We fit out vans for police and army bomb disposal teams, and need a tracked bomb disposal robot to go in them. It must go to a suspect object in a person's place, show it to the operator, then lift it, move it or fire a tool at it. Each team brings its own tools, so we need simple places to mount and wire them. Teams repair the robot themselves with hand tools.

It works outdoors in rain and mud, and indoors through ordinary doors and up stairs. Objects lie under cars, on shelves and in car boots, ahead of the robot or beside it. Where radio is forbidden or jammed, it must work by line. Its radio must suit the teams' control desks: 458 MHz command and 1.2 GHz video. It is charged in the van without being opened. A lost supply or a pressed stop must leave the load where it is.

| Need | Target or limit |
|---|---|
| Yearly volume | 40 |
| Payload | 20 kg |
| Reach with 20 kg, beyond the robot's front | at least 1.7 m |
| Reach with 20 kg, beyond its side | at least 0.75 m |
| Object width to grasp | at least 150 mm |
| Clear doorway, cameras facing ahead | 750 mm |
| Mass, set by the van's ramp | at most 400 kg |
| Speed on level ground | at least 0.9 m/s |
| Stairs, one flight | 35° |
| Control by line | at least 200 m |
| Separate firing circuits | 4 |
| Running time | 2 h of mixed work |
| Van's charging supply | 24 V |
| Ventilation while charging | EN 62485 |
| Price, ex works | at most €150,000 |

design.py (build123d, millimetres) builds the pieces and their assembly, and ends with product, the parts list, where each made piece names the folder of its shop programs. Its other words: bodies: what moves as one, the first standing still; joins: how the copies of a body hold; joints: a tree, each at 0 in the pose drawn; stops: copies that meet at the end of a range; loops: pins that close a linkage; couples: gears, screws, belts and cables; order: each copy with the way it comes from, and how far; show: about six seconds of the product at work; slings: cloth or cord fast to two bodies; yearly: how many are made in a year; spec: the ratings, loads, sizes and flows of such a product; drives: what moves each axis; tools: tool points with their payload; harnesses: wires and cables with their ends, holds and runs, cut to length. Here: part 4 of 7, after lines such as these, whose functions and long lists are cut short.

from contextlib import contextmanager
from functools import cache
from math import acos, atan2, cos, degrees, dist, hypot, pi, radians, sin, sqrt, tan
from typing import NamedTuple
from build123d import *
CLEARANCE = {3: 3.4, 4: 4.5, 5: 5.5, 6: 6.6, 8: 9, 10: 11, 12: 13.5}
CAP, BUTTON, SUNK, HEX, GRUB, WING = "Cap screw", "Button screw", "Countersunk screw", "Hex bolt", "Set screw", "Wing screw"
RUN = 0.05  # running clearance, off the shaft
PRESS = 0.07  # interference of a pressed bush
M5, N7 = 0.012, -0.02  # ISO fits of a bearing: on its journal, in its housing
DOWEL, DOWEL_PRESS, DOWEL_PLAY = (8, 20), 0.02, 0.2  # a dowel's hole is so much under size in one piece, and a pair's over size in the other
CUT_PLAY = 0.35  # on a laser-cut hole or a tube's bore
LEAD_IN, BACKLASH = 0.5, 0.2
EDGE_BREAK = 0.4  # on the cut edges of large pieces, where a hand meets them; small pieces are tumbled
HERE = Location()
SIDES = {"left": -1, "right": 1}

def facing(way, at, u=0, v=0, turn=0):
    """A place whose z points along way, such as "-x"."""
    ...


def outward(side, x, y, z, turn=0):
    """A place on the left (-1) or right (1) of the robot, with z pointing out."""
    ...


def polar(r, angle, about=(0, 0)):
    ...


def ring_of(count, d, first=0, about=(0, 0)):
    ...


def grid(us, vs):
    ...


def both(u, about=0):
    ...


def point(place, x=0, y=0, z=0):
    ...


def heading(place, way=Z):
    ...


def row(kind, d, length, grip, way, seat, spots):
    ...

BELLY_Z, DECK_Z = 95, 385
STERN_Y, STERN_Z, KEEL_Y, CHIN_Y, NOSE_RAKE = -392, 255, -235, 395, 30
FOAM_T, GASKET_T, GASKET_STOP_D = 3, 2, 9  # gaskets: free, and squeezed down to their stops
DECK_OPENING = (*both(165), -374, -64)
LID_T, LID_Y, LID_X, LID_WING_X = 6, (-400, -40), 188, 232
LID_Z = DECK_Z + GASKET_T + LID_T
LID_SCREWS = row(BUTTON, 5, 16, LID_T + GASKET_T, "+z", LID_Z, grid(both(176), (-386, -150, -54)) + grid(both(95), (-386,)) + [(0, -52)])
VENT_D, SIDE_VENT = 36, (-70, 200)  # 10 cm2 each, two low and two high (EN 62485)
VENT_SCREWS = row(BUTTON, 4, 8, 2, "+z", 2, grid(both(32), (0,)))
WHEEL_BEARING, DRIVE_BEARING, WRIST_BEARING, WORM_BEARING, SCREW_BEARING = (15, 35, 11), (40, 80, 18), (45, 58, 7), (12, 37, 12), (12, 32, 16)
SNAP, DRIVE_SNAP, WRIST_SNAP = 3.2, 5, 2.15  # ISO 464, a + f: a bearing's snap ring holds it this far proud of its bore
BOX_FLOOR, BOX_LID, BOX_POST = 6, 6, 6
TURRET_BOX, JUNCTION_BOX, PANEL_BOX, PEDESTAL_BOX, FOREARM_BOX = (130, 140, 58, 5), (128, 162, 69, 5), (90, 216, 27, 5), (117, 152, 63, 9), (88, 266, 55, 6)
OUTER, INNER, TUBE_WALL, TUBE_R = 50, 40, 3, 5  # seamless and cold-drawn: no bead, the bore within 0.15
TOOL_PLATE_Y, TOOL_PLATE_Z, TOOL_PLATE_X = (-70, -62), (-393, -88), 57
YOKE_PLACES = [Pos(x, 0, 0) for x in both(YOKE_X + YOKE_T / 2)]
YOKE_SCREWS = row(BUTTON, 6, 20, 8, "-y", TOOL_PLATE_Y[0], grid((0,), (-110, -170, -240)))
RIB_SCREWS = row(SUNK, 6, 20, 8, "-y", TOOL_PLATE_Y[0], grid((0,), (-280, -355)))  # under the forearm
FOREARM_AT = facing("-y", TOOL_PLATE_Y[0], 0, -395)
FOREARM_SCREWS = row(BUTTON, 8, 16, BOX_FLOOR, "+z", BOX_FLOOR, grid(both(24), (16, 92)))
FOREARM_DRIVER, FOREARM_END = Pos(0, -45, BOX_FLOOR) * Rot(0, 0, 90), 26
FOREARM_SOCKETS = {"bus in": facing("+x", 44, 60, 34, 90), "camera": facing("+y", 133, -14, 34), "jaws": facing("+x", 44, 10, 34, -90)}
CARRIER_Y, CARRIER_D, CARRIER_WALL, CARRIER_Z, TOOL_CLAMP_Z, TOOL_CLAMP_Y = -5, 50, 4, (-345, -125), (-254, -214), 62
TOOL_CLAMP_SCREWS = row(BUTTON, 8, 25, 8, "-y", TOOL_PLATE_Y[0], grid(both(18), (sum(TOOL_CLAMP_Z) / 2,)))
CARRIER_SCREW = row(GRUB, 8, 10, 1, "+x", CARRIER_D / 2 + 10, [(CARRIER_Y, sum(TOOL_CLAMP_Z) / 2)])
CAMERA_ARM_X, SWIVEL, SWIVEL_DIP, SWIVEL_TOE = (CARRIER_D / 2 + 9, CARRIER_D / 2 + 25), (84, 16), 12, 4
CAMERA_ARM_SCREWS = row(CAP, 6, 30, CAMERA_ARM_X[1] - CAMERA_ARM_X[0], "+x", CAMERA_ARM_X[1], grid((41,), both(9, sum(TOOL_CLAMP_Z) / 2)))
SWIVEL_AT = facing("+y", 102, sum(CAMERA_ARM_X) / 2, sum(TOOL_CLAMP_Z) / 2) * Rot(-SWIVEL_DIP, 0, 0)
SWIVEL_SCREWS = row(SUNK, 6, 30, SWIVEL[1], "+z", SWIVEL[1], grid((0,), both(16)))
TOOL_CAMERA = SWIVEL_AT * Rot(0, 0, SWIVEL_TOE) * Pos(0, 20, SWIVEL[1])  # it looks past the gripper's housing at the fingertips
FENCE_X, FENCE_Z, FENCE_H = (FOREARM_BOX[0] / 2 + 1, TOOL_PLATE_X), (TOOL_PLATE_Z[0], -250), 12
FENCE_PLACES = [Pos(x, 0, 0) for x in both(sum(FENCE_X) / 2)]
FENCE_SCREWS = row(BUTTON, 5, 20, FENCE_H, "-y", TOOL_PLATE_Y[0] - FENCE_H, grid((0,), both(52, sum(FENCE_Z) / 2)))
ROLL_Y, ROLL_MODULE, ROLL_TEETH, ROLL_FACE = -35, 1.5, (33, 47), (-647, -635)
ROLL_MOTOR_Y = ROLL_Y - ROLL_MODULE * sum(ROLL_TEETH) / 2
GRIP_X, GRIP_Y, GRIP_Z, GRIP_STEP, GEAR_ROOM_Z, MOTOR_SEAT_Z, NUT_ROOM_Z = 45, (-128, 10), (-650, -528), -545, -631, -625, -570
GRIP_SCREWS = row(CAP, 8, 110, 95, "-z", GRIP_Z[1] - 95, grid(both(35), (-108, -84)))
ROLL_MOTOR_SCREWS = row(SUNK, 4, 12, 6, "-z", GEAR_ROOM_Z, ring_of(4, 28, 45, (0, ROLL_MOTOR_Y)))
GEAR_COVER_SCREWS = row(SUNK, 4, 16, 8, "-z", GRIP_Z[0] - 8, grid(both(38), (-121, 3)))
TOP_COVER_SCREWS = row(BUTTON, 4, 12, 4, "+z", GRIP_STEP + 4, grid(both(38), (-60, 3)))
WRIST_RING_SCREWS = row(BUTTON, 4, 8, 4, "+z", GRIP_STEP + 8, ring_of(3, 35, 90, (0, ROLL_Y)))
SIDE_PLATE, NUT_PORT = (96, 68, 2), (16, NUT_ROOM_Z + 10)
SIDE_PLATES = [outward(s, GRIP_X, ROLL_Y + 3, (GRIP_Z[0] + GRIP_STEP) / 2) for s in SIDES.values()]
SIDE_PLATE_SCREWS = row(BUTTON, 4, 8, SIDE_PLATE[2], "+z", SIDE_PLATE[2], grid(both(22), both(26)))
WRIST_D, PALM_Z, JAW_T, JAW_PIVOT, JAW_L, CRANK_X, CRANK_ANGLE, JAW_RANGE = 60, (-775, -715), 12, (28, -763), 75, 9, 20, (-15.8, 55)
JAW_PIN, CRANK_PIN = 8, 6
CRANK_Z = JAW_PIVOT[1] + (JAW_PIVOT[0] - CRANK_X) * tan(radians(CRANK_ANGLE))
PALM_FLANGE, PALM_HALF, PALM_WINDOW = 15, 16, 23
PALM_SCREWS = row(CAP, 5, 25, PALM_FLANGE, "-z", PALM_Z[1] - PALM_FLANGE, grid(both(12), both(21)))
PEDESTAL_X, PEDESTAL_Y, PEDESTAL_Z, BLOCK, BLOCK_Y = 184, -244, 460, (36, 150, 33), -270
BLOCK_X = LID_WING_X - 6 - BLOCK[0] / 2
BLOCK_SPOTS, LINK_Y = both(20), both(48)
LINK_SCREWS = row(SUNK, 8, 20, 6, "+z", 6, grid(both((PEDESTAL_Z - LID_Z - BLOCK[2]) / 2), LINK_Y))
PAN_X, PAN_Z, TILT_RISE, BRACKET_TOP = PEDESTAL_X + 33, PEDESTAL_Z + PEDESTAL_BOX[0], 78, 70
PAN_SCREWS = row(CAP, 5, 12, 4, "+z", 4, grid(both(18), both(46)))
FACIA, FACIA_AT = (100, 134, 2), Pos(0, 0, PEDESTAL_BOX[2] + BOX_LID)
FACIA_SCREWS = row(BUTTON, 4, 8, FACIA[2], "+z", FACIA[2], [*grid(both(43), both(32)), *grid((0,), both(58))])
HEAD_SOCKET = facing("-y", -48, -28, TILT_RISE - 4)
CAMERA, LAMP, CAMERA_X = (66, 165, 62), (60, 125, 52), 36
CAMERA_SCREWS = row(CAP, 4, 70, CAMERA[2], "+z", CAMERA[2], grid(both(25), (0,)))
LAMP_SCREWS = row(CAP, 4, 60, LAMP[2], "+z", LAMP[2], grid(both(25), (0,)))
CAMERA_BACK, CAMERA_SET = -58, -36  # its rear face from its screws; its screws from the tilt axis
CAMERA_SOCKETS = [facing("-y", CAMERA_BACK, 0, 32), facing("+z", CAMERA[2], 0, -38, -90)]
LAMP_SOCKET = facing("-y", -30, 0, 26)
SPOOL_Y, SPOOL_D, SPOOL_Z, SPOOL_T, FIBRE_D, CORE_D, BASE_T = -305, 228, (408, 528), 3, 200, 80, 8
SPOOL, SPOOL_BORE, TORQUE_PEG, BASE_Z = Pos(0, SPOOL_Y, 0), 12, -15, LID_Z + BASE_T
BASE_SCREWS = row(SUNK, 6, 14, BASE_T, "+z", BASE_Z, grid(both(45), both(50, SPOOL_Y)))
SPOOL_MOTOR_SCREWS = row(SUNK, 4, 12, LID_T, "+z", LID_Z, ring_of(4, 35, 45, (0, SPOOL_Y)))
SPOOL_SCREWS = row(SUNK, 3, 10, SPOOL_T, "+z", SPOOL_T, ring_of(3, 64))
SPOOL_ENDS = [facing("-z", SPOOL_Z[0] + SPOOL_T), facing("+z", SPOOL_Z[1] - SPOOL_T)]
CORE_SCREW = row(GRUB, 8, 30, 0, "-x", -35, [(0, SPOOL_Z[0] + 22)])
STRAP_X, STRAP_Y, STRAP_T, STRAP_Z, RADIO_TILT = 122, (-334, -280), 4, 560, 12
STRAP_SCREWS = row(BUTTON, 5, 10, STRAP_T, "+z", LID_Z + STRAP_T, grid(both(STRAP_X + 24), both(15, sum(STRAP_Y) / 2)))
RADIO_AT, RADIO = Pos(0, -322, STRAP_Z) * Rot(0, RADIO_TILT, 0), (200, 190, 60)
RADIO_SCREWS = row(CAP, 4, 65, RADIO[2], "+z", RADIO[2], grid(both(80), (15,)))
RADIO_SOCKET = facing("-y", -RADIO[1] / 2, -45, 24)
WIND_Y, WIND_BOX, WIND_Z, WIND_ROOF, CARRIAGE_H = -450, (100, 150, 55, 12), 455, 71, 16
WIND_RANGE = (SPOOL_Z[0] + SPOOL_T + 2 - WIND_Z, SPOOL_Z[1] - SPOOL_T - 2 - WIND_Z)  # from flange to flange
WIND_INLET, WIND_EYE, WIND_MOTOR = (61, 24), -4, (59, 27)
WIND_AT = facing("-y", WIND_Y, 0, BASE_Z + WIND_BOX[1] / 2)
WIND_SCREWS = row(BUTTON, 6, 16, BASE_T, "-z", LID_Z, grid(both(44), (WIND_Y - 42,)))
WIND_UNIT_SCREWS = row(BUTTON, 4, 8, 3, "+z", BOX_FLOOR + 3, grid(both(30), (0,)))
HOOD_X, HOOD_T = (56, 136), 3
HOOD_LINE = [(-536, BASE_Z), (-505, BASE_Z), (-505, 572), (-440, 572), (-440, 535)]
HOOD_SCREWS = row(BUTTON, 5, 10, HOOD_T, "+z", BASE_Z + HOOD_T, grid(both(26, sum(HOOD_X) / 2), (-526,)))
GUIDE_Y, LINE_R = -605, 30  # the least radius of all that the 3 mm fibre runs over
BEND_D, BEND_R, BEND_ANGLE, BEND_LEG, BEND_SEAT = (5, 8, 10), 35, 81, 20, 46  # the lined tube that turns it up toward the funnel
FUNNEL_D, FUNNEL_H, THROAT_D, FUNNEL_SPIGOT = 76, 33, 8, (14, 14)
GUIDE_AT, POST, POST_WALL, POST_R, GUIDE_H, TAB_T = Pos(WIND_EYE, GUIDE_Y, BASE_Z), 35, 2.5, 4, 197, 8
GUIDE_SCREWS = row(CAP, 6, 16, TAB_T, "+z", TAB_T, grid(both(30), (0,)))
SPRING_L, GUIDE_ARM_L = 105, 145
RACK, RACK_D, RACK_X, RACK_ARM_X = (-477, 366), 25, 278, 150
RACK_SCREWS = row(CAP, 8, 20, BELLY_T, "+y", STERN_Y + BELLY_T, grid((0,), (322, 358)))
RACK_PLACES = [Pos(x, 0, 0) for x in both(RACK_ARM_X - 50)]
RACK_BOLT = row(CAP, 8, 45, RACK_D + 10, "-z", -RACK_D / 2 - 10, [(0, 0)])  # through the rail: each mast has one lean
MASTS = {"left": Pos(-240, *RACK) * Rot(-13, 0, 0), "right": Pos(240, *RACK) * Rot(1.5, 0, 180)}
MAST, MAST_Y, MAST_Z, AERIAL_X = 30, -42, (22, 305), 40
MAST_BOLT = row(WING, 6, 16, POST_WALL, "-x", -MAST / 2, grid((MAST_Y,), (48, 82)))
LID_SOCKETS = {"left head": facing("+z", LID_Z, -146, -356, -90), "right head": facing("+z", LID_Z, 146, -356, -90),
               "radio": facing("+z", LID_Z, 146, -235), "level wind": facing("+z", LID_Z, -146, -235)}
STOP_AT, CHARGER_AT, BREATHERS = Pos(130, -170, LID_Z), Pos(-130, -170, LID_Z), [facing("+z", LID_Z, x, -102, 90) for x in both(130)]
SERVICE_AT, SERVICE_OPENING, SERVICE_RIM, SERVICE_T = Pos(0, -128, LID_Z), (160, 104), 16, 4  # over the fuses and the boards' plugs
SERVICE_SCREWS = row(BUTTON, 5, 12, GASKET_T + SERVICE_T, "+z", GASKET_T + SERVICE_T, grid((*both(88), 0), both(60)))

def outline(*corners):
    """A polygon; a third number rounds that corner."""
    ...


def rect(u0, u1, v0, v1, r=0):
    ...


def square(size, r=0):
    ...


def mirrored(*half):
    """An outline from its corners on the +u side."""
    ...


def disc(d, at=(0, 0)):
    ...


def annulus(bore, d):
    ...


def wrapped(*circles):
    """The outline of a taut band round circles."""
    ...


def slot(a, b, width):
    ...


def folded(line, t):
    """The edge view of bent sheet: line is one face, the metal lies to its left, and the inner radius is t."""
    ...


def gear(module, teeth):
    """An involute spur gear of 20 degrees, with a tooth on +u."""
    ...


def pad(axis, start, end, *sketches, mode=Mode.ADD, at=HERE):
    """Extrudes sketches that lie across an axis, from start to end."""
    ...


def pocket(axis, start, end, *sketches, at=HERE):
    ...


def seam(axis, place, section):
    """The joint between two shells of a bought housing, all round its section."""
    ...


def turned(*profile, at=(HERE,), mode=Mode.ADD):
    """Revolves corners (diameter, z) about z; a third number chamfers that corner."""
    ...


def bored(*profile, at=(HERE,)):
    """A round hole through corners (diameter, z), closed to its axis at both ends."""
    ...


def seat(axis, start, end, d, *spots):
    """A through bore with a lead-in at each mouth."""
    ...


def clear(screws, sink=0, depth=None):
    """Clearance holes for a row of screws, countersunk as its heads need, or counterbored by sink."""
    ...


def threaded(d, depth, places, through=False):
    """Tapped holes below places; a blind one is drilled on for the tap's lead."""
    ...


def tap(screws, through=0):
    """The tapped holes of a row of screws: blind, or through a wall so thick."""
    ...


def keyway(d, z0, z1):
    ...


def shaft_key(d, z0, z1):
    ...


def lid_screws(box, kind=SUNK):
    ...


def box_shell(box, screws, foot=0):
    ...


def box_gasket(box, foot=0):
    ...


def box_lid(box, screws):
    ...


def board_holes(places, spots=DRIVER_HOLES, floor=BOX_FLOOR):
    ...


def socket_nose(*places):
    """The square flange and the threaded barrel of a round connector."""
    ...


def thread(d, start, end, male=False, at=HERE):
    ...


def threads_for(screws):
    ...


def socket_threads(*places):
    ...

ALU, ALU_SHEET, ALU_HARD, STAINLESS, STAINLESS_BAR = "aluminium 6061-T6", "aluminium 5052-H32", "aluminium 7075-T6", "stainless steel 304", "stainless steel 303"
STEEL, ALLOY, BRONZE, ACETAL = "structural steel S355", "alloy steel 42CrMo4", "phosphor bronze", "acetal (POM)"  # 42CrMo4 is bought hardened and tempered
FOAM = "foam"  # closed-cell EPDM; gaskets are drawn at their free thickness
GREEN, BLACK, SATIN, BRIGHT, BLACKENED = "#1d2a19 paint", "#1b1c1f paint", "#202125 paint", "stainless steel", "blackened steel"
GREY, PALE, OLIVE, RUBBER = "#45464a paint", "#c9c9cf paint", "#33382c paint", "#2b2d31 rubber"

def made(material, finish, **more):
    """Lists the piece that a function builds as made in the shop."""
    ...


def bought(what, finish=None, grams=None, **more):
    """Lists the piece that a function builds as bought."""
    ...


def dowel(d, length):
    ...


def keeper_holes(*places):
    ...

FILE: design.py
@made(ALU_HARD, SATIN)
def make_tool_plate():
    low, high = TOOL_PLATE_Z
    with BuildPart() as part:
        pad("y", *TOOL_PLATE_Y, mirrored((TOOL_PLATE_X, low, 4), (TOOL_PLATE_X, high - 16, 4), (TOOL_PLATE_X - 14, high, 4)))
        clear(YOKE_SCREWS.moved(*YOKE_PLACES))
        clear(RIB_SCREWS.moved(*YOKE_PLACES))
        clear(TOOL_CLAMP_SCREWS)
        tap(FOREARM_SCREWS.moved(FOREARM_AT), 8)
        tap(FENCE_SCREWS.moved(*FENCE_PLACES), 8)
    return part.part


@made(ALU, SATIN)
def make_forearm_fence():
    """One on each side leads the forearm onto the tool plate."""
    with BuildPart() as part:
        pad("z", *FENCE_Z, rect(*both((FENCE_X[1] - FENCE_X[0]) / 2), TOOL_PLATE_Y[0] - FENCE_H, TOOL_PLATE_Y[0]))
        clear(FENCE_SCREWS)
    return part.part


@made(ALU, SATIN)
def make_tool_clamp():
    with BuildPart() as part:
        pad("z", *TOOL_CLAMP_Z, rect(*both(CAMERA_ARM_X[0]), TOOL_PLATE_Y[1], TOOL_CLAMP_Y, 4))
        seat("z", *TOOL_CLAMP_Z, CARRIER_D + CUT_PLAY, (0, CARRIER_Y))
        pocket("z", *TOOL_CLAMP_Z, rect(*both(18), 28, 54, 7))
        tap(TOOL_CLAMP_SCREWS)
        tap(CARRIER_SCREW, 11)
        tap(CAMERA_ARM_SCREWS, CAMERA_ARM_X[0] - 18)
    return part.part


@made(ALU, SATIN)
def make_camera_arm():
    """Drawn from the face that the swivel lies on."""
    high, low = (point(SWIVEL_AT, y=v) for v in both(26))
    with BuildPart() as part:
        pad("x", *CAMERA_ARM_X, outline((28, TOOL_CLAMP_Z[1], 4), (28, TOOL_CLAMP_Z[0], 4), (low.Y, low.Z), (high.Y, high.Z)), at=SWIVEL_AT.inverse())
        clear(CAMERA_ARM_SCREWS.seen_from(SWIVEL_AT))
        tap(SWIVEL_SCREWS)
    return part.part


@made(ALU, SATIN)
def make_camera_swivel():
    d, t = SWIVEL
    with BuildPart() as part:
        turned((0, 0), (d, 0, 4), (d, t, 1), (0, t))
        clear(SWIVEL_SCREWS)
        tap(CAMERA_SCREWS.moved(TOOL_CAMERA).seen_from(SWIVEL_AT))
    return part.part


@made(ALU, SATIN)
def make_tool_tube():
    """The empty holder for a tool that is carried in place of the gripper."""
    with BuildPart() as part:
        pad("z", *CARRIER_Z, disc(CARRIER_D))
        pocket("z", *CARRIER_Z, disc(CARRIER_D - 2 * CARRIER_WALL))
    return part.part


@made(ALU, SATIN)
def make_forearm():
    with BuildPart() as part:
        box_shell(FOREARM_BOX, lid_screws(FOREARM_BOX), FOREARM_END)
        clear(FOREARM_SCREWS)
        board_holes([FOREARM_DRIVER])
        threaded(20, FOREARM_BOX[3] + 1, FOREARM_SOCKETS.values(), through=True)
        tap(GRIP_SCREWS.seen_from(FOREARM_AT))
        pocket("z", GRIP_Z[1], GRIP_Z[1] + FOREARM_END, disc(24, (0, ROLL_MOTOR_Y)), at=FOREARM_AT.inverse())
    return part.part


@made(FOAM, "black rubber")
def make_forearm_gasket():
    return box_gasket(FOREARM_BOX, FOREARM_END)


@made(ALU_SHEET, SATIN)
def make_forearm_cover():
    with BuildPart() as part:
        box_lid(FOREARM_BOX, lid_screws(FOREARM_BOX))
    return part.part


# ---------------------------------------------------------------- gripper

@made(ALU, SATIN)
def make_gripper_housing():
    low, high = GRIP_Z
    with BuildPart() as part:
        pad("z", low, high, rect(*both(GRIP_X), *GRIP_Y, 5))
        pocket("z", GRIP_STEP, high, rect(*both(GRIP_X), TOOL_PLATE_Y[0], GRIP_Y[1]))
        pocket("z", low, GEAR_ROOM_Z, disc(78, (0, ROLL_Y)), disc(54.5, (0, ROLL_MOTOR_Y)))
        pocket("z", NUT_ROOM_Z, high, disc(67, (0, ROLL_Y)))
        seat("z", GEAR_ROOM_Z, NUT_ROOM_Z, WRIST_BEARING[1] + N7, (0, ROLL_Y))
        bored((38, high), (38, MOTOR_SEAT_Z), (16, MOTOR_SEAT_Z), (16, low), at=[Pos(0, ROLL_MOTOR_Y)])
        pocket("y", GRIP_Y[0], ROLL_MOTOR_Y - 10, rect(*both(12), MOTOR_SEAT_Z + 4, high - 14, 4.5))
        clear(GRIP_SCREWS, 30)
        clear(ROLL_MOTOR_SCREWS)
        tap(GEAR_COVER_SCREWS)
        tap(TOP_COVER_SCREWS)
        pocket("x", *both(GRIP_X), disc(NUT_PORT[0], (ROLL_Y, NUT_PORT[1])))
        tap(SIDE_PLATE_SCREWS.moved(*SIDE_PLATES))
    return part.part


@made(ALU, SATIN)
def make_gear_cover():
    span = GRIP_Z[0] - GEAR_COVER_SCREWS.grip, GRIP_Z[0]
    with BuildPart() as part:
        pad("z", *span, rect(*both(GRIP_X), *GRIP_Y, 5))
        pocket("z", *span, disc(WRIST_D + 1, (0, ROLL_Y)))
        clear(GEAR_COVER_SCREWS)
    return part.part


@made(ALU_SHEET, SATIN)
def make_wrist_cover():
    with BuildPart() as part:
        pad("z", GRIP_STEP, GRIP_STEP + 4, rect(*both(GRIP_X), TOOL_PLATE_Y[0] + 0.3, GRIP_Y[1], 5))
        pocket("z", GRIP_STEP, GRIP_STEP + 4, disc(22.5, (0, ROLL_Y)))
        clear(TOP_COVER_SCREWS)
        tap(WRIST_RING_SCREWS, 4)
    return part.part


@made(ALU_SHEET, SATIN)
def make_wrist_side_plate():
    """It covers the port through which a pin holds the spindle's nut."""
    length, width, t = SIDE_PLATE
    with BuildPart() as part:
        pad("z", 0, t, rect(*both(length / 2), *both(width / 2), 3))
        clear(SIDE_PLATE_SCREWS)
    return part.part


ROLL_MOTOR = "geared DC motor 36 mm, planetary 210:1, 24 V 40 W 3000 rpm, with brake and absolute encoder over 47 output turns"  # 33 whole turns of the wrist
WRIST_RING = "capsule slip ring 22 mm, 2 x 5 A and 4 x 2 A, with leads on stator and rotor"
JAW_ACTUATOR = "in-line screw actuator 35 mm, 24 V 40 W, 4 kN, 28 mm stroke, self-locking, keyed rod, with force cut-out and potentiometer"
ROLL_MOTOR_AT = Pos(0, ROLL_MOTOR_Y, 0)
WRIST_RING_Z, ROTOR_HUB_Z = (GRIP_STEP, GRIP_STEP + 28), GRIP_STEP - 9


@bought(ROLL_MOTOR, BRIGHT, 480, threads=threads_for(ROLL_MOTOR_SCREWS.seen_from(ROLL_MOTOR_AT)))
def make_roll_gearmotor():
    z = MOTOR_SEAT_Z
    with BuildPart() as part:
        turned((12.1, z - 3), (16 - RUN, z - 3), (16 - RUN, z), (36, z), (36, z + 95, 1), (0, z + 95), (0, z + 15), (12.1, z + 15))
        tap(ROLL_MOTOR_SCREWS.seen_from(ROLL_MOTOR_AT))
    return part.part


@bought(ROLL_MOTOR, "steel", 30)
def make_roll_output():
    with BuildPart() as part:
        turned((0, ROLL_FACE[0]), (10 - RUN, ROLL_FACE[0], LEAD_IN), (10 - RUN, ROLL_FACE[1]), (12, ROLL_FACE[1]), (12, MOTOR_SEAT_Z + 14.9), (0, MOTOR_SEAT_Z + 14.9))
        shaft_key(10, ROLL_FACE[0] + 1, ROLL_FACE[1])
    return part.part


@made(ALLOY, BLACKENED)
def make_roll_pinion():
    with BuildPart() as part:
        pad("z", *ROLL_FACE, gear(ROLL_MODULE, ROLL_TEETH[0]))
        seat("z", *ROLL_FACE, 10, (0, 0))
        keyway(10, *ROLL_FACE)
    return part.part


SPINDLE_THREAD = (NUT_ROOM_Z + WRIST_SNAP, NUT_ROOM_Z + WRIST_SNAP + 11)


@made(ALU_HARD, SATIN, threads=[thread(45, *SPINDLE_THREAD, True)])
def make_wrist_spindle():
    """Hollow, with the roll gear cut on it."""
    low, shoulder, top = PALM_Z[1], GEAR_ROOM_Z - WRIST_SNAP, SPINDLE_THREAD[1]
    with BuildPart() as part:
        turned((0, low), (WRIST_D, low, 1), (WRIST_D, ROLL_FACE[1]), (49, ROLL_FACE[1]), (49, shoulder), (45 + M5, shoulder), (45 + M5, top, 1), (0, top))
        pad("z", *ROLL_FACE, gear(ROLL_MODULE, ROLL_TEETH[1]))
        seat("z", low, top, 36, (0, 0))
        tap(PALM_SCREWS)
    return part.part


@bought("bearing lock nut KM9, M45x1.5, with thread lock", "steel", 120, threads=[thread(45, 0, 10)])
def make_spindle_nut():
    with BuildPart() as part:
        turned((45, 0), (50, 0), (64, 3), (64, 10), (45, 10))
        pocket("z", 0, 10, *[Rot(0, 0, a) * rect(29.5, 33, -3, 3) for a in (0, 90, 180, 270)])
    return part.part


@bought(WRIST_RING, "black plastic", 25)
def make_wrist_slip_ring_stator():
    z, (low, high) = GRIP_STEP + 4, WRIST_RING_Z
    with BuildPart() as part:
        turned((8.1, low), (22, low), (22, z), (44, z), (44, z + 4), (22, z + 4), (22, high, 1), (0, high), (0, high - 6), (8.1, high - 6))
        clear(WRIST_RING_SCREWS.moved(Pos(0, -ROLL_Y, 0)))
    return part.part


@bought(WRIST_RING, "black plastic", 8)
def make_wrist_slip_ring_rotor():
    with BuildPart() as part:
        pad("z", ROTOR_HUB_Z, WRIST_RING_Z[1] - 6.1, disc(8))
        pad("z", JAW_MOTOR_TOP - 5.5, ROTOR_HUB_Z, square(5.5, 1))
    return part.part


JAW_MOTOR_TOP = GRIP_STEP - 30
JAW_SOCKET = Pos(0, 9, JAW_MOTOR_TOP)


@bought(JAW_ACTUATOR, BRIGHT, 520, threads=[thread(20, PALM_Z[1], PALM_Z[1] - 8, True)])
def make_jaw_actuator():
    """Its end cap turns the slip ring's rotor by a square peg, and has a JST XH socket for the rotor's leads."""
    z, top = PALM_Z[1], JAW_MOTOR_TOP
    with BuildPart() as part:
        turned((12.1, z - 8), (20, z - 8, LEAD_IN), (20, z), (35, z), (35, top, 1), (0, top), (0, z + 50), (12.1, z + 50))
        pocket("z", top - 6, top, square(5.6, 1))
        pocket("z", -5.2, 0, rect(*both(7.6), *both(3.1)), at=JAW_SOCKET)
    return part.part


CROSSHEAD_TOP = CRANK_Z + 23
CROSSHEAD_SCREW = row(CAP, 6, 20, 8, "-z", CROSSHEAD_TOP - 8, [(0, 0)])  # the key reaches it between the crank pins, before the jaws go in


@bought(JAW_ACTUATOR, BRIGHT, 50, threads=threads_for(CROSSHEAD_SCREW))
def make_jaw_rod():
    with BuildPart() as part:
        turned((0, CROSSHEAD_TOP), (12, CROSSHEAD_TOP), (12, PALM_Z[1] + 42), (0, PALM_Z[1] + 42))
        tap(CROSSHEAD_SCREW)
    return part.part


@made(ALU_HARD, SATIN)
def make_palm():
    """Flat below its flange and open between the jaws' pins, so that the camera sees the grip."""
    low, high = PALM_Z
    with BuildPart() as part:
        pad("z", low, high, mirrored((17, -29, 12), (26, -PALM_HALF, 9), (42, -PALM_HALF), (42, PALM_HALF), (26, PALM_HALF, 9), (17, 29, 12)))
        pocket("z", low, high - PALM_FLANGE, *[Rot(0, 0, a) * rect(*both(50), PALM_HALF, 40) for a in (0, 180)])
        pocket("y", *both(PALM_HALF), rect(*both(21), low - 10, low + PALM_WINDOW, 6.5))
        pocket("z", low, high - 9, rect(*both(21), *both(12.5), 5.5))
        pocket("z", low, high - 22, rect(*both(45), *both(JAW_T / 2 + 0.1)))
        pocket("y", *both(30), *[disc(JAW_PIN - DOWEL_PRESS, (x, JAW_PIVOT[1])) for x in both(JAW_PIVOT[0])])
        threaded(20, 9, [Pos(0, 0, high)], through=True)
        clear(PALM_SCREWS)
    return part.part


@made(ALLOY, BLACKENED)
def make_crosshead():
    with BuildPart() as part:
        pad("z", CRANK_Z - 7, CROSSHEAD_TOP, rect(*both(15), *both(12), 2))
        pocket("z", CRANK_Z - 7, CRANK_Z + 15, rect(*both(20), *both(JAW_T / 2 + 0.2)))
        pocket("y", *both(12), *[disc(CRANK_PIN - DOWEL_PRESS, (x, CRANK_Z)) for x in both(CRANK_X)])
        clear(CROSSHEAD_SCREW)
    return part.part


@made(ALLOY, BLACKENED)
def make_jaw():
    """A finger with a fluted tip, and a forked crank for the crosshead's pin."""
    crank = Rot(0, 0, 180 - CRANK_ANGLE)
    with BuildPart() as part:
        with BuildSketch(Plane.XZ) as side:
            Circle(11)
            add(outline((-5, 0), (2, -32, 12), (-8, -48, 2), (-8, -JAW_L, 1), (1, -JAW_L, 3), (18, -34, 20), (9, 0)))
            add(crank * rect(0, 26, -8, 8, 2))
            fillet([v for v in side.vertices() if abs(hypot(v.X, v.Y) - 11) < 0.01 and abs(v.Y) > 0.1], 3.2)
            add(crank * slot((18.5, 0), (32, 0), CRANK_PIN + 0.1), mode=Mode.SUBTRACT)
            with Locations(*[(-10.3, 5 + 6 * k - JAW_L) for k in range(4)]):
                Circle(3.2, mode=Mode.SUBTRACT)
            Circle((JAW_PIN + RUN) / 2, mode=Mode.SUBTRACT)
        extrude(amount=JAW_T / 2, both=True)
    return part.part


@bought("hardened dowel pin ISO 8734, 8 m6 x 32", "steel", 13)
def make_jaw_pin():
    return dowel(JAW_PIN, 32)


@bought("hardened dowel pin ISO 8734, 6 m6 x 24", "steel", 5)
def make_crank_pin():
    return dowel(CRANK_PIN, 24)


# ---------------------------------------------------------------- rear lid and camera heads

PEDESTALS = {name: outward(s, PEDESTAL_X, PEDESTAL_Y, PEDESTAL_Z + PEDESTAL_BOX[0] / 2) for name, s in SIDES.items()}
BLOCK_SCREWS = row(SUNK, 8, 20, LID_T, "-z", LID_Z - LID_T, grid(both(BLOCK_X), [BLOCK_Y + y for y in BLOCK_SPOTS]))
PEDESTAL_SCREWS = row(BUTTON, 8, 25, PEDESTAL_BOX[3], "+z", PEDESTAL_Z + PEDESTAL_BOX[3], grid((0,), [BLOCK_Y + y for y in BLOCK_SPOTS]))
PEDESTAL_SOCKET = facing("-y", -PEDESTAL_BOX[1] / 2, 0, 33)


@made(FOAM, "black rubber")
def make_lid_gasket():
    with BuildPart() as part:
        pad("z", DECK_Z, DECK_Z + FOAM_T, rect(*both(LID_X), *LID_Y, 6))
        pocket("z", DECK_Z, DECK_Z + FOAM_T, rect(*DECK_OPENING, 6))
        bored((GASKET_STOP_D, 0), (GASKET_STOP_D, -LID_SCREWS.grip), at=LID_SCREWS.places)
    return part.part

def service_outline(rim):
    return rect(*both(SERVICE_OPENING[0] / 2 + rim), *both(SERVICE_OPENING[1] / 2 + rim), 8)


@made(ALU_SHEET, GREEN)
def make_rear_lid():
    wing = both(BLOCK[1] / 2 + 4, BLOCK_Y)
    with BuildPart() as part:
        pad("z", LID_Z - LID_T, LID_Z, mirrored((LID_X, LID_Y[0], 6), (LID_X, wing[0] - 20, 6), (LID_WING_X, wing[0], 6), (LID_WING_X, wing[1], 6), (LID_X, wing[1] + 20, 6), (LID_X, LID_Y[1], 6)))
        for screws in (LID_SCREWS, BLOCK_SCREWS, SPOOL_MOTOR_SCREWS):
            clear(screws)
        pocket("z", LID_Z - LID_T, LID_Z, disc(16, (0, SPOOL_Y)))
        tap(BASE_SCREWS, LID_T)
        tap(STRAP_SCREWS, LID_T)
        threaded(20, LID_T, [*LID_SOCKETS.values(), STOP_AT, CHARGER_AT], through=True)
        bored((VENT_D, 0), (VENT_D, -LID_T), at=BREATHERS)
        tap(VENT_SCREWS.moved(*BREATHERS), LID_T)
        pocket("z", -LID_T, 0, service_outline(0), at=SERVICE_AT)
        tap(SERVICE_SCREWS.moved(SERVICE_AT), LID_T)
    return part.part


@made(FOAM, "black rubber")
def make_service_gasket():
    with BuildPart() as part:
        pad("z", 0, FOAM_T, service_outline(SERVICE_RIM))
        pocket("z", 0, FOAM_T, service_outline(0))
        bored((GASKET_STOP_D, 0), (GASKET_STOP_D, -SERVICE_SCREWS.grip), at=SERVICE_SCREWS.places)
    return part.part


@made(ALU_SHEET, GREEN)
def make_service_hatch():
    """Nothing hangs on it. With the handle bar off, a hand reaches every fuse through it, and unplugs the lid's wires before the lid is lifted."""
    with BuildPart() as part:
        pad("z", GASKET_T, GASKET_T + SERVICE_T, service_outline(SERVICE_RIM))
        clear(SERVICE_SCREWS)
    return part.part


@bought("emergency stop button, latching, 24 V 6 A, M20x1.5", "#c0202a plastic", 50, threads=[thread(20, 0, -8, True)])
def make_stop_button():
    with BuildPart() as part:
        turned((0, -24), (17, -24), (17, -8), (20, -8), (20, 0), (28, 0), (28, 8), (18, 8), (18, 14), (34, 14), (34, 24, 4), (0, 24))
    return part.part


@bought("two-pole charging socket 25 A, M20x1.5, with O-ring and screw cap", OLIVE, 40, threads=[thread(20, 0, -8, True)])
def make_charging_socket():
    with BuildPart() as part:
        turned((0, -14), (17, -14), (17, -8), (20, -8), (20, 0), (28, 0), (28, 3), (22, 3), (22, 5), (27, 5), (27, 16, 2), (0, 16))
    return part.part


@bought("flanged mushroom vent 36 mm, with gasket and splash-proof flame gauze", "black plastic", 25)
def make_breather():
    """Air enters by the hull's sides and carries the batteries' gas out through the lid; the gauze is left out"""
    with BuildPart() as part:
        pad("z", 0, VENT_SCREWS.grip, slot((-16, 0), (16, 0), 46))
        pad("z", 0, 7, disc(VENT_D + 6))
        pocket("z", 0, 7, disc(VENT_D))
        pad("z", 0, 17, *[disc(4, p) for p in ring_of(3, VENT_D + 5, 90)])
        turned((0, 17), (52, 17), (52, 20, 2), (0, 21))
        clear(VENT_SCREWS)
    return part.part


@made(ALU, SATIN)
def make_pedestal_block():
    width, length, height = BLOCK
    with BuildPart() as part:
        Box(width, length, height)
        threaded(8, height, [Pos(0, y, height / 2) for y in BLOCK_SPOTS], through=True)
        threaded(8, width, [facing("+x", width / 2, y) for y in LINK_Y], through=True)
    return part.part


@made(ALU, SATIN)
def make_pedestal_plate():
    with BuildPart() as part:
        pad("z", 0, LINK_SCREWS.grip, rect(*both((PEDESTAL_Z - LID_Z) / 2 - 0.5), *both(BLOCK[1] / 2), 3))
        clear(LINK_SCREWS)
    return part.part


@made(ALU, SATIN)
def make_pedestal():
    """Top and bottom are drilled alike, so that it serves either side."""
    ways, wall = (HERE, Rot(0, 0, 180)), PEDESTAL_BOX[3]
    with BuildPart() as part:
        box_shell(PEDESTAL_BOX, lid_screws(PEDESTAL_BOX, BUTTON))
        tap(PAN_SCREWS.moved(Pos(PAN_X, PEDESTAL_Y, PAN_Z)).seen_from(PEDESTALS["right"]).moved(*ways), wall)
        pocket("x", *both(PEDESTAL_BOX[0] / 2), *[disc(CLEARANCE[8], (BLOCK_Y - PEDESTAL_Y + y, BLOCK_X - PEDESTAL_X)) for y in BLOCK_SPOTS], disc(16, (22, PAN_X - PEDESTAL_X)))
        threaded(20, wall + 1, [PEDESTAL_SOCKET], through=True)
    return part.part


@made(FOAM, "black rubber")
def make_pedestal_gasket():
    return box_gasket(PEDESTAL_BOX)


@made(ALU_SHEET, SATIN)
def make_pedestal_cover():
    with BuildPart() as part:
        box_lid(PEDESTAL_BOX, lid_screws(PEDESTAL_BOX, BUTTON))
        tap(FACIA_SCREWS.moved(FACIA_AT), BOX_LID)
    return part.part


@made(ALU_SHEET, SATIN)
def make_pedestal_facia():
    width, length, t = FACIA
    with BuildPart() as part:
        pad("z", 0, t, rect(*both(width / 2), *both(length / 2), 2))
        clear(FACIA_SCREWS)
    return part.part


PAN_TILT = "sealed pan-tilt servo head 24 V 6 W, a worm-geared motor and potentiometer on each axis, CAN"
BRACKET_SCREWS = CAMERA_SCREWS.moved(*[Pos(x, CAMERA_SET, BRACKET_TOP) for x in both(CAMERA_X)])


@bought(PAN_TILT, BLACK, 300)
def make_pan_base():
    with BuildPart() as part:
        pad("z", 0, 4, rect(*both(30), *both(54), 8))
        turned((0, 4), (60, 4), (60, 12, 1), (44, 12), (44, 20.9), (24, 20.9), (24, 50), (0, 50))
        clear(PAN_SCREWS)
    return part.part


@bought(PAN_TILT, PALE, 1650, threads=socket_threads(HEAD_SOCKET))
def make_pan_housing():
    egg = lambda r: wrapped((0, TILT_RISE, r), (0, TILT_RISE + 20, r - 4))
    with BuildPart() as part:
        pad("x", *both(56), egg(42))
        pad("x", *both(60), egg(39))
        pad("x", *both(63.9), disc(44, (0, TILT_RISE)))
        pad("x", *both(70), disc(16, (0, TILT_RISE)))
        pad("x", *both(61.5), *[disc(6, p) for p in ring_of(4, 66, 45, (0, TILT_RISE + 4))])
        pad("z", 21, TILT_RISE - 10, rect(*both(46), *both(40), 30))
        pad("z", -14, 0, square(34, 4), at=HEAD_SOCKET)
        socket_nose(HEAD_SOCKET)
        pocket("z", 21, 50.1, disc(24.1))
    return part.part


@bought(PAN_TILT, PALE, 350, threads=threads_for(BRACKET_SCREWS))
def make_tilt_bracket():
    with BuildPart() as part:
        pad("x", *both(70), outline((-45, BRACKET_TOP), (-45, BRACKET_TOP - 8), (0, -52, 19), (45, BRACKET_TOP - 8), (45, BRACKET_TOP)))
        pocket("y", *both(50), rect(*both(64), -60, BRACKET_TOP - 7))
        pocket("x", *both(70), disc(16.1))
        for start in (-72, 70):
            pad("x", start, start + 2, *[disc(5, p) for p in ring_of(3, 24, 30)])
        tap(BRACKET_SCREWS, 7)
    return part.part


def drive_camera(side):
    """A hooded camera; side puts its wiper motor left or right."""
    width, length, height = CAMERA
    front = CAMERA_BACK + length
    with BuildPart() as part:
        pad("y", CAMERA_BACK, front, rect(*both(width / 2), 0, height, 3))
        pocket("y", front - 14, front, rect(*both(width / 2 - 3), 3, height - 3, 3))
        turned((0, 0), (44, 0), (44, 6), (38, 6), (36, 3), (0, 4), at=[facing("+y", front - 14, 0, height / 2)])
        seam("y", CAMERA_BACK + 42, rect(*both(width / 2), 0, height, 3))
        for s in SIDES.values():
            pad("x", s * width / 2, s * (width / 2 + 1), *[disc(5, p) for p in grid((CAMERA_BACK + 50, front - 20), (6, height - 6))])
        if side:
            turned((0, 0), (48, 0), (48, 8, 3), (26, 10), (24, 20, 3), (0, 20), at=[outward(side, width / 2, 48, height / 2 + 3)])
        socket_nose(*CAMERA_SOCKETS[:1 + abs(side)])
        clear(CAMERA_SCREWS)
    return part.part


@bought("sealed colour camera 24 V 5 W, wiper on the left, CAN", BLACK, 750, threads=socket_threads(*CAMERA_SOCKETS))
def make_left_camera():
    return drive_camera(-1)


@bought("sealed colour camera 24 V 5 W, wiper on the right, CAN", BLACK, 750, threads=socket_threads(*CAMERA_SOCKETS))
def make_right_camera():
    return drive_camera(1)


@bought("sealed colour camera 24 V 5 W, CAN", BLACK, 650, threads=socket_threads(CAMERA_SOCKETS[0]))
def make_forearm_camera():
    return drive_camera(0)


@bought("sealed LED spot lamp 24 V 10 W", BLACK, 400, threads=socket_threads(LAMP_SOCKET))
def make_spot_lamp():
    width, length, height = LAMP
    back = LAMP_SOCKET.position.Y
    with BuildPart() as part:
        pad("y", back, back + length, rect(*both(width / 2), 0, height, 2))
        bored((46, 0), (44, -3), (14, -16), at=[facing("+y", back + length, 0, height / 2)])
        socket_nose(LAMP_SOCKET)
        clear(LAMP_SCREWS)
    return part.part


# ---------------------------------------------------------------- fibre spool and radio

# The spool takes in 1.14 m/s on its bare core, and the robot drives 1.06; the driver sets the fibre's pull by the motor's current.
SPOOL_MOTOR = "geared DC motor 42 mm, planetary 11:1, 24 V 80 W 3000 rpm, with shaft seal and encoder"
ROTARY_JOINT = "fibre optic rotary joint, one channel"
LEVEL_WIND = "lead screw actuator with guide and polished ceramic eye, motor 24 V 5 W and potentiometer, 110 mm stroke"
FEED_SLOT_W, FEED_SLOT_Z, FEED_Z = 13, SPOOL_Z[0] + 55, SPOOL_Z[0] + 64  # where the fibre's inner end enters the core


@made(ALU, SATIN)
def make_spool_base():
    with BuildPart() as part:
        pad("z", LID_Z, BASE_Z, outline((-60, GUIDE_Y - 24, 10), (60, GUIDE_Y - 24, 10), (60, -540, 10), (HOOD_X[1] + 4, -540, 10), (HOOD_X[1] + 4, -435, 10), (60, -435, 10), (60, SPOOL_Y + 66, 10), (-60, SPOOL_Y + 66, 10)))
        pocket("z", LID_Z, BASE_Z, disc(50, (0, SPOOL_Y)))
        clear(BASE_SCREWS)
        clear(WIND_SCREWS)
        tap(GUIDE_SCREWS.moved(GUIDE_AT), BASE_T)
        tap(HOOD_SCREWS, BASE_T)
    return part.part


@bought(SPOOL_MOTOR, BRIGHT, 600, threads=threads_for(SPOOL_MOTOR_SCREWS.seen_from(SPOOL)))
def make_spool_gearmotor():
    face = LID_Z - LID_T
    with BuildPart() as part:
        turned((0, face - 105), (42, face - 105, 1), (42, face), (10.1, face), (10.1, face - 25), (0, face - 25))
        tap(SPOOL_MOTOR_SCREWS.seen_from(SPOOL))
    return part.part


@bought(SPOOL_MOTOR, "steel", 45)
def make_spool_output():
    with BuildPart() as part:
        turned((0, LID_Z - LID_T - 24.9), (10, LID_Z - LID_T - 24.9), (10, SPOOL_Z[0] + 32, LEAD_IN), (0, SPOOL_Z[0] + 32))
    return part.part


@made(ALU, "aluminium")
def make_spool_core():
    low, high = SPOOL_Z[0] + SPOOL_T, SPOOL_Z[1] - SPOOL_T
    with BuildPart() as part:
        turned((10, low, LEAD_IN), (CORE_D, low, LEAD_IN), (CORE_D, high, LEAD_IN), (52, high, LEAD_IN), (52, low + 32), (10, low + 32))
        pocket("x", -CORE_D / 2, 0, slot((0, FEED_SLOT_Z), (0, high), FEED_SLOT_W))  # leads the fibre in to the rotary joint
        tap(SPOOL_SCREWS.moved(*SPOOL_ENDS))
        threaded(8, CORE_D / 2 - 2, [CORE_SCREW.places[0] * Pos(0, 0, 5)], through=True)
    return part.part


@made(ALU_SHEET, SATIN)
def make_spool_flange():
    with BuildPart() as part:
        with BuildSketch():
            Circle(SPOOL_D / 2)
            Circle(SPOOL_BORE / 2, mode=Mode.SUBTRACT)
        extrude(amount=SPOOL_T)
        clear(SPOOL_SCREWS)
    return part.part


@bought("tactical optical fibre 3 mm, 250 m, wound on its former", "#e8571c plastic", 1900)
def make_fibre_winding():
    low, high, turns = SPOOL_Z[0] + SPOOL_T, SPOOL_Z[1] - SPOOL_T, 19
    with BuildPart() as part:
        with BuildSketch(Plane.XZ):
            with BuildLine():
                top_layer = Spline(*[(FIBRE_D / 2 - 0.6 * (1 - k % 2), low + (high - low) * k / (2 * turns)) for k in range(2 * turns + 1)])
                Polyline(top_layer @ 1, (CORE_D / 2, high), (CORE_D / 2, low), top_layer @ 0)
            make_face()
        revolve(axis=Axis.Z)
    return part.part


STRAP_DROP = (STRAP_X + STRAP_T) * tan(radians(RADIO_TILT))
STRAP_LINE = [(STRAP_X + 34, LID_Z + STRAP_T), (STRAP_X + STRAP_T, LID_Z + STRAP_T), (STRAP_X + STRAP_T, STRAP_Z - STRAP_DROP),
              (-STRAP_X - STRAP_T, STRAP_Z + STRAP_DROP), (-STRAP_X - STRAP_T, LID_Z + STRAP_T), (-STRAP_X - 34, LID_Z + STRAP_T)]


@made(ALU_SHEET, SATIN)
def make_radio_strap():
    with BuildPart() as part:
        pad("y", *STRAP_Y, folded(STRAP_LINE, STRAP_T))
        clear(STRAP_SCREWS)
        tap(RADIO_SCREWS.moved(RADIO_AT), STRAP_T)
        pocket("z", -STRAP_T - 1, 1, disc(6.5, (0.5, SPOOL_Y + TORQUE_PEG - RADIO_AT.position.Y)), at=RADIO_AT)
    return part.part


@bought(ROTARY_JOINT, BRIGHT, 15)
def make_rotary_joint():
    """Its knurled spigot is pressed into the spool's flange."""
    top, spigot = SPOOL_Z[1], SPOOL_BORE + PRESS
    with BuildPart() as part:
        turned((0, top - 14), (spigot, top - 14, LEAD_IN), (spigot, top), (20, top), (20, top + 3), (8, top + 3), (8, top + 10), (0, top + 10))
    return part.part


@bought(ROTARY_JOINT, BRIGHT, 20)
def make_rotary_joint_stator():
    """The peg of its torque arm stands in a hole of the radio strap."""
    top = SPOOL_Z[1]
    with BuildPart() as part:
        turned((8.1, top + 3.1), (14, top + 3.1), (14, top + 22, 1), (0, top + 22), (0, top + 10.1), (8.1, top + 10.1))
        pad("z", top + 18, top + 21, slot((0, 0), (0, TORQUE_PEG), 9))
        pad("z", top + 21, STRAP_Z - 1, disc(5, (0, TORQUE_PEG)))
    return part.part


RADIO_COAX = {"left": facing("-x", -RADIO[0] / 2 - 8, -20, 30), "right": facing("+x", RADIO[0] / 2 + 8, -70, 30)}


@bought("radio and fibre modem 24 V 20 W, 458 MHz command, 1.2 GHz video", BLACK, 2200, threads=socket_threads(RADIO_SOCKET))
def make_radio():
    width, length, height = RADIO
    with BuildPart() as part:
        for y in both(length / 2 - 8):
            with BuildLine(Plane.XZ.offset(y)) as guard:
                FilletPolyline((-88, height - 2), (-88, height + 38), (88, height + 38), (88, height - 2), radius=18)
            with BuildSketch(Plane(guard.line @ 0, z_dir=guard.line % 0)):
                Circle(5)
            sweep(path=guard.line)
        pad("z", 0, height, rect(*both(width / 2), *both(length / 2), 3))
        pocket("x", -width / 2, 3 - width / 2, *[disc(16, p) for p in grid((-72, -50), (19, 41))])
        turned((0, -9), (10, -9), (10, 0), (0, 0), at=RADIO_COAX.values())
        pad("y", -length / 2 - 2, -length / 2, *[disc(8, p) for p in grid(both(76), (14, 46))])
        pad("x", -width / 2 - 1.5, -width / 2, *[disc(5, p) for p in grid((-86,), (14, 46))])
        turned((0, 0), (12, 0), (12, 4), (4, 4), (6, 20, 1), (0, 20), at=[Pos(-30, -70, height)])  # its toggle switch
        socket_nose(RADIO_SOCKET)
        clear(RADIO_SCREWS)
    return part.part


def fibre_slot():
    """The fibre's way from the spool to the eye of the carriage"""
    low, high = (WIND_Z - WIND_AT.position.Z + travel for travel in WIND_RANGE)
    pocket("z", 0, BOX_FLOOR + 3, rect(*both(23), low - 5, high + 5, 8.5))


def trumpet(bore, angle, place):
    """Flares the mouth of a bore below place through an angle, on the fibre's radius."""
    centre = (bore / 2 + LINE_R, -LINE_R * sin(radians(angle)))
    throat, middle, lip = (polar(LINE_R, 180 - a, centre) for a in (0, angle / 2, angle))
    section = Face(Wire([Edge.make_three_point_arc(throat, middle, lip), *Wire.make_polygon([lip, (0, 0), (0, centre[1]), throat], close=False).edges()]))
    add(place * revolve(Plane.XZ * section, Axis.Z, mode=Mode.PRIVATE).solid(), mode=Mode.SUBTRACT)


@made(ALU, SATIN)
def make_level_wind_housing():
    width, length, height, wall = WIND_BOX
    with BuildPart() as part:
        pad("z", 0, height, rect(*both(width / 2), *both(length / 2), 3))
        pocket("z", BOX_FLOOR, height, rect(*both(width / 2 - wall), -length, WIND_ROOF, 8.5))
        pocket("z", WIND_MOTOR[1] - 12, height, rect(0, width, WIND_MOTOR[0] - 12, WIND_ROOF))
        tap(WIND_SCREWS.seen_from(WIND_AT))
        tap(WIND_UNIT_SCREWS, BOX_FLOOR)
        pocket("x", -width / 2, wall + 2 - width / 2, disc(12, WIND_INLET))
        fibre_slot()
    return part.part


@bought(LEVEL_WIND, "#55565a paint", 420)
def make_level_wind():
    """A back plate with the screw and its guide rod between a foot and the gearmotor."""
    ends = [WIND_Z - WIND_AT.position.Z + travel + way * CARRIAGE_H / 2 for travel, way in zip(WIND_RANGE, (-1, 1))]
    with BuildPart() as part:
        pad("z", BOX_FLOOR, BOX_FLOOR + 3, rect(*both(36), ends[0] - 3.5, 65, 6))
        pad("z", BOX_FLOOR, 42, rect(-24, 24, ends[0] - 3.5, ends[0]), rect(-30, 30, ends[1], WIND_ROOF - 0.5))
        pad("x", 30, 112, disc(22, WIND_MOTOR))
        pad("y", *ends, disc(12, (8, 30)), disc(8, (-14, 30)))
        clear(WIND_UNIT_SCREWS)
        fibre_slot()
    return part.part


@bought(LEVEL_WIND, "aluminium", 80)
def make_level_wind_carriage():
    with BuildPart() as part:
        pad("z", 18, 44, rect(*both(28), *both(CARRIAGE_H / 2), 2))
        pad("z", 44, 58, rect(*both(28), *both(11), 2))
        pocket("z", 50, 58, rect(*both(22), *both(8), 2))
        turned((0, 50), (15, 50), (15, 62), (0, 62), at=[Pos(WIND_EYE, 0)])
        pocket("z", 18, BEND_SEAT, disc(BEND_D[0], (WIND_EYE, 0)))
        pocket("z", BEND_SEAT, 62, disc(BEND_D[2] + 0.1, (WIND_EYE, 0)))
        trumpet(BEND_D[0], 40, facing("-z", 18, WIND_EYE))  # from the full spool the fibre comes in at 38 degrees
        pocket("y", *both(12), disc(12.1, (8, 30)), disc(8.1, (-14, 30)))
    return part.part


BEND_AT = Pos(WIND_EYE, 0, BEND_SEAT)
BEND_END = BEND_AT * Pos(0, BEND_R, BEND_LEG) * Rot(-BEND_ANGLE, 0, 0) * Pos(0, -BEND_R, BEND_LEG)


def fibre_bend(bore, d):
    with BuildPart() as part:
        with BuildLine() as way:
            FilletPolyline(BEND_AT.position, point(BEND_AT, z=BEND_LEG + BEND_R * tan(radians(BEND_ANGLE / 2))), BEND_END.position, radius=BEND_R)
        sweep(BEND_AT * annulus(bore, d), way.line)
    return part.part


@made(STAINLESS, BRIGHT)
def make_fibre_bend():
    return fibre_bend(*BEND_D[1:])


@bought("PTFE hose 8x5, 90 long, mouths flared", "white plastic", 6, material="PTFE", flexible=True)
def make_bend_liner():
    """It is pushed through the bend and flared hot at both mouths, which are drawn plain"""
    return fibre_bend(BEND_D[0], BEND_D[1] + 0.04)


@made(ALU_SHEET, SATIN)
def make_level_wind_hood():
    """Covers the level wind's motor."""
    with BuildPart() as part:
        pad("x", *HOOD_X, folded(HOOD_LINE, HOOD_T))
        clear(HOOD_SCREWS)
    return part.part


def post_tube(size, start, end, at=HERE):
    pad("z", start, end, square(size, POST_R), at=at)
    pocket("z", start, end, square(size - 2 * POST_WALL, POST_R - POST_WALL), at=at)


@made(STEEL, BLACK)
def make_guide_column():
    with BuildPart() as part:
        post_tube(POST, TAB_T, GUIDE_H)
    return part.part


@made(STEEL, BLACK)
def make_column_plate():
    with BuildPart() as part:
        pad("z", 0, TAB_T, rect(*both(40), *both(23), 10))
        clear(GUIDE_SCREWS)
        threaded(8, TAB_T, [Pos(0, 0, TAB_T)], through=True)
    return part.part


@bought("spring mast base 22 x 105, M8 studs", BRIGHT, 140, threads=[thread(8, 0, -8, True), thread(8, SPRING_L, SPRING_L + 12, True)])
def make_spring_base():
    coils = 18
    with BuildPart() as part:
        turned((0, -8), (8, -8), (8, 0), *[((18, 22, 22)[k % 3], SPRING_L * k / (3 * coils)) for k in range(3 * coils + 1)], (8, SPRING_L), (8, SPRING_L + 12), (0, SPRING_L + 12))
    return part.part


@made(ALU, SATIN)
def make_guide_arm():
    """The fibre comes straight from the level wind into the groove in its front, and touches nothing before the funnel."""
    d, roof = FUNNEL_SPIGOT[0], GUIDE_ARM_L - FUNNEL_SPIGOT[1] - 2
    with BuildPart() as part:
        pad("z", 0, GUIDE_ARM_L, square(20))
        pocket("y", -7.5, 10, rect(*both(7.5), 32, roof, 5.5))
        bored((d + 2 * LEAD_IN, GUIDE_ARM_L), (d, GUIDE_ARM_L - LEAD_IN), (d, roof - 6))
        keeper_holes(facing("-z", 0))
    return part.part


@made(ALU, "dark grey anodised aluminium")
def make_guide_funnel():
    """Inside it is one polished arc from the throat to the rim."""
    d, length = FUNNEL_SPIGOT
    with BuildPart() as part:
        turned((THROAT_D, -length), (d + PRESS, -length, LEAD_IN), (d + PRESS, 0), (26, 0), (FUNNEL_D, FUNNEL_H - 4), (FUNNEL_D, FUNNEL_H), (THROAT_D, FUNNEL_H))
        fillet(part.edges().group_by(Axis.Z)[-1].sort_by(SortBy.LENGTH)[-1], 2)
        trumpet(THROAT_D, 90, facing("+z", FUNNEL_H))
        trumpet(THROAT_D, 15, facing("-z", -length))
    return part.part


# ---------------------------------------------------------------- rear rack and masts

@made(ALU, SATIN)
def make_rack_arm():
    y, z = RACK
    with BuildPart() as part:
        pad("x", *both(10), outline((STERN_Y - 8, 292), (STERN_Y, 292), (STERN_Y, 372), (STERN_Y - 30, 372, 12), (y + 22, z + 22.5, 12), (y - 22, z + 22.5, 18), (y - 22, z - 22.5, 12), (y + 22, z - 22.5, 12)))
        seat("x", *both(10), RACK_D + CUT_PLAY, RACK)
        tap(RACK_SCREWS)
        clear(RACK_BOLT.moved(Pos(0, *RACK)), depth=RACK_D)
        threaded(8, RACK_D, [facing("-z", z, 0, y)], through=True)
    return part.part


@made(STEEL, BLACKENED)
def make_rack_rail():
    with BuildPart() as part:
        pad("x", *both(RACK_X), disc(RACK_D))
        pocket("x", *both(RACK_X), disc(RACK_D - 2 * TUBE_WALL))
        chamfer(part.edges().filter_by(GeomType.CIRCLE), EDGE_BREAK)
        clear(RACK_BOLT.moved(*RACK_PLACES))
        clear(RACK_BOLT.moved(*MASTS.values()).seen_from(Pos(0, *RACK)))
    return part.part


@made(ALU, SATIN)
def make_mast_foot():
    spigot = MAST - 2 * POST_WALL - CUT_PLAY
    with BuildPart() as part:
        pad("x", *both(25), outline((MAST_Y - 18, -4, 4), (-22, -22.5, 8), (22, -22.5, 8), (22, 50, 6), (-2, 76, 6), (-14, 76), (-14, MAST_Z[0]), (MAST_Y - 18, MAST_Z[0])))
        pad("z", MAST_Z[0], 90, Pos(0, MAST_Y) * square(spigot, 3))
        seat("x", *both(25), RACK_D + CUT_PLAY, (0, 0))
        clear(RACK_BOLT, depth=RACK_D)
        threaded(8, RACK_D, [facing("-z", 0)])
        tap(MAST_BOLT, MAST - POST_WALL)
    return part.part


@made(STEEL, BLACK)
def make_mast():
    with BuildPart() as part:
        post_tube(MAST, *MAST_Z, at=Pos(0, MAST_Y, 0))
        clear(MAST_BOLT)
    return part.part


@made(STEEL, BLACK)
def make_aerial_plate():
    with BuildPart() as part:
        pad("z", 0, TAB_T, wrapped((0, 0, 21), (AERIAL_X, 0, 18)))
        threaded(16, TAB_T, [Pos(AERIAL_X, 0, TAB_T)], through=True)
    return part.part


AERIAL_STUD = [(0, -22), (12, -22), (12, -10), (16, -10), (16, 0)]
VIDEO_AERIAL = "video aerial 1.2 GHz on its stalk, M16 base"


@bought("whip aerial 458 MHz, M16 base", "black plastic", 90, threads=[thread(16, 0, -10, True)])
def make_whip_aerial():
    with BuildPart() as part:
        turned(*AERIAL_STUD, (22, 0), (22, 22, 3), (14, 24), (14, 110), (10, 140), (8, 295), (10, 297), (10, 305, 2), (0, 305))
    return part.part


@bought(VIDEO_AERIAL, "#4f7a5a paint", 260, threads=[thread(16, 0, -10, True)])
def make_aerial_stalk():
    with BuildPart() as part:
        turned(*AERIAL_STUD, (22, 0), (22, 46), (28, 48), (28, 56), (17, 60), (17, 326), (26, 334), (86, 338), (90, 350), (0, 350))
    return part.part


@bought(VIDEO_AERIAL, "#d5d6cc plastic", 180)
def make_aerial_radome():
    with BuildPart() as part:
        turned((0, 350), (92, 350), (90, 440, 4), (0, 440))
    return part.part


# ---------------------------------------------------------------- assembly: each copy's place, body and step

AT, BODIES, SCREWS = {}, {"hull": []}, {}
ORDER, JOINS, JOINTS, LOOPS, COUPLES, DRIVES, STOPS, SLINGS = ([] for _ in range(8))
BENCH = [ORDER]
UNITS, PORTS = {}, {}  # what the wiring reaches: (copy, place) of units, and the ends at drawn plugs
ACROSS = facing("+x", 0)


def put(piece, body, places, way=None, travel=150, **more):
    """Places copies, in one step for each direction; they come from way, or along their own z."""
    one = isinstance(places, Location)
    places, known = [places] if one else list(places), AT.setdefault(piece, [])
    names = [f"{piece}-{len(known) + k + 1}" for k in range(len(places))]
    known += places
    BODIES.setdefault(body, []).extend(names)
    steps = {}
    for name, place in zip(names, places):
        steps.setdefault(tuple(round(c, 6) for c in (heading(place) if way is None else way)), []).append(name)
    BENCH[-1] += [{"put": some, **(more or {"from": list(side), "travel": travel})} for side, some in steps.items()]
    return names[0] if one else names


def along(piece, body, place):
    """A further part of the bought unit that was put last."""
    name = put(piece, body, place)
    BENCH[-1].pop()
    BENCH[-1][-1]["put"].append(name)
    return name
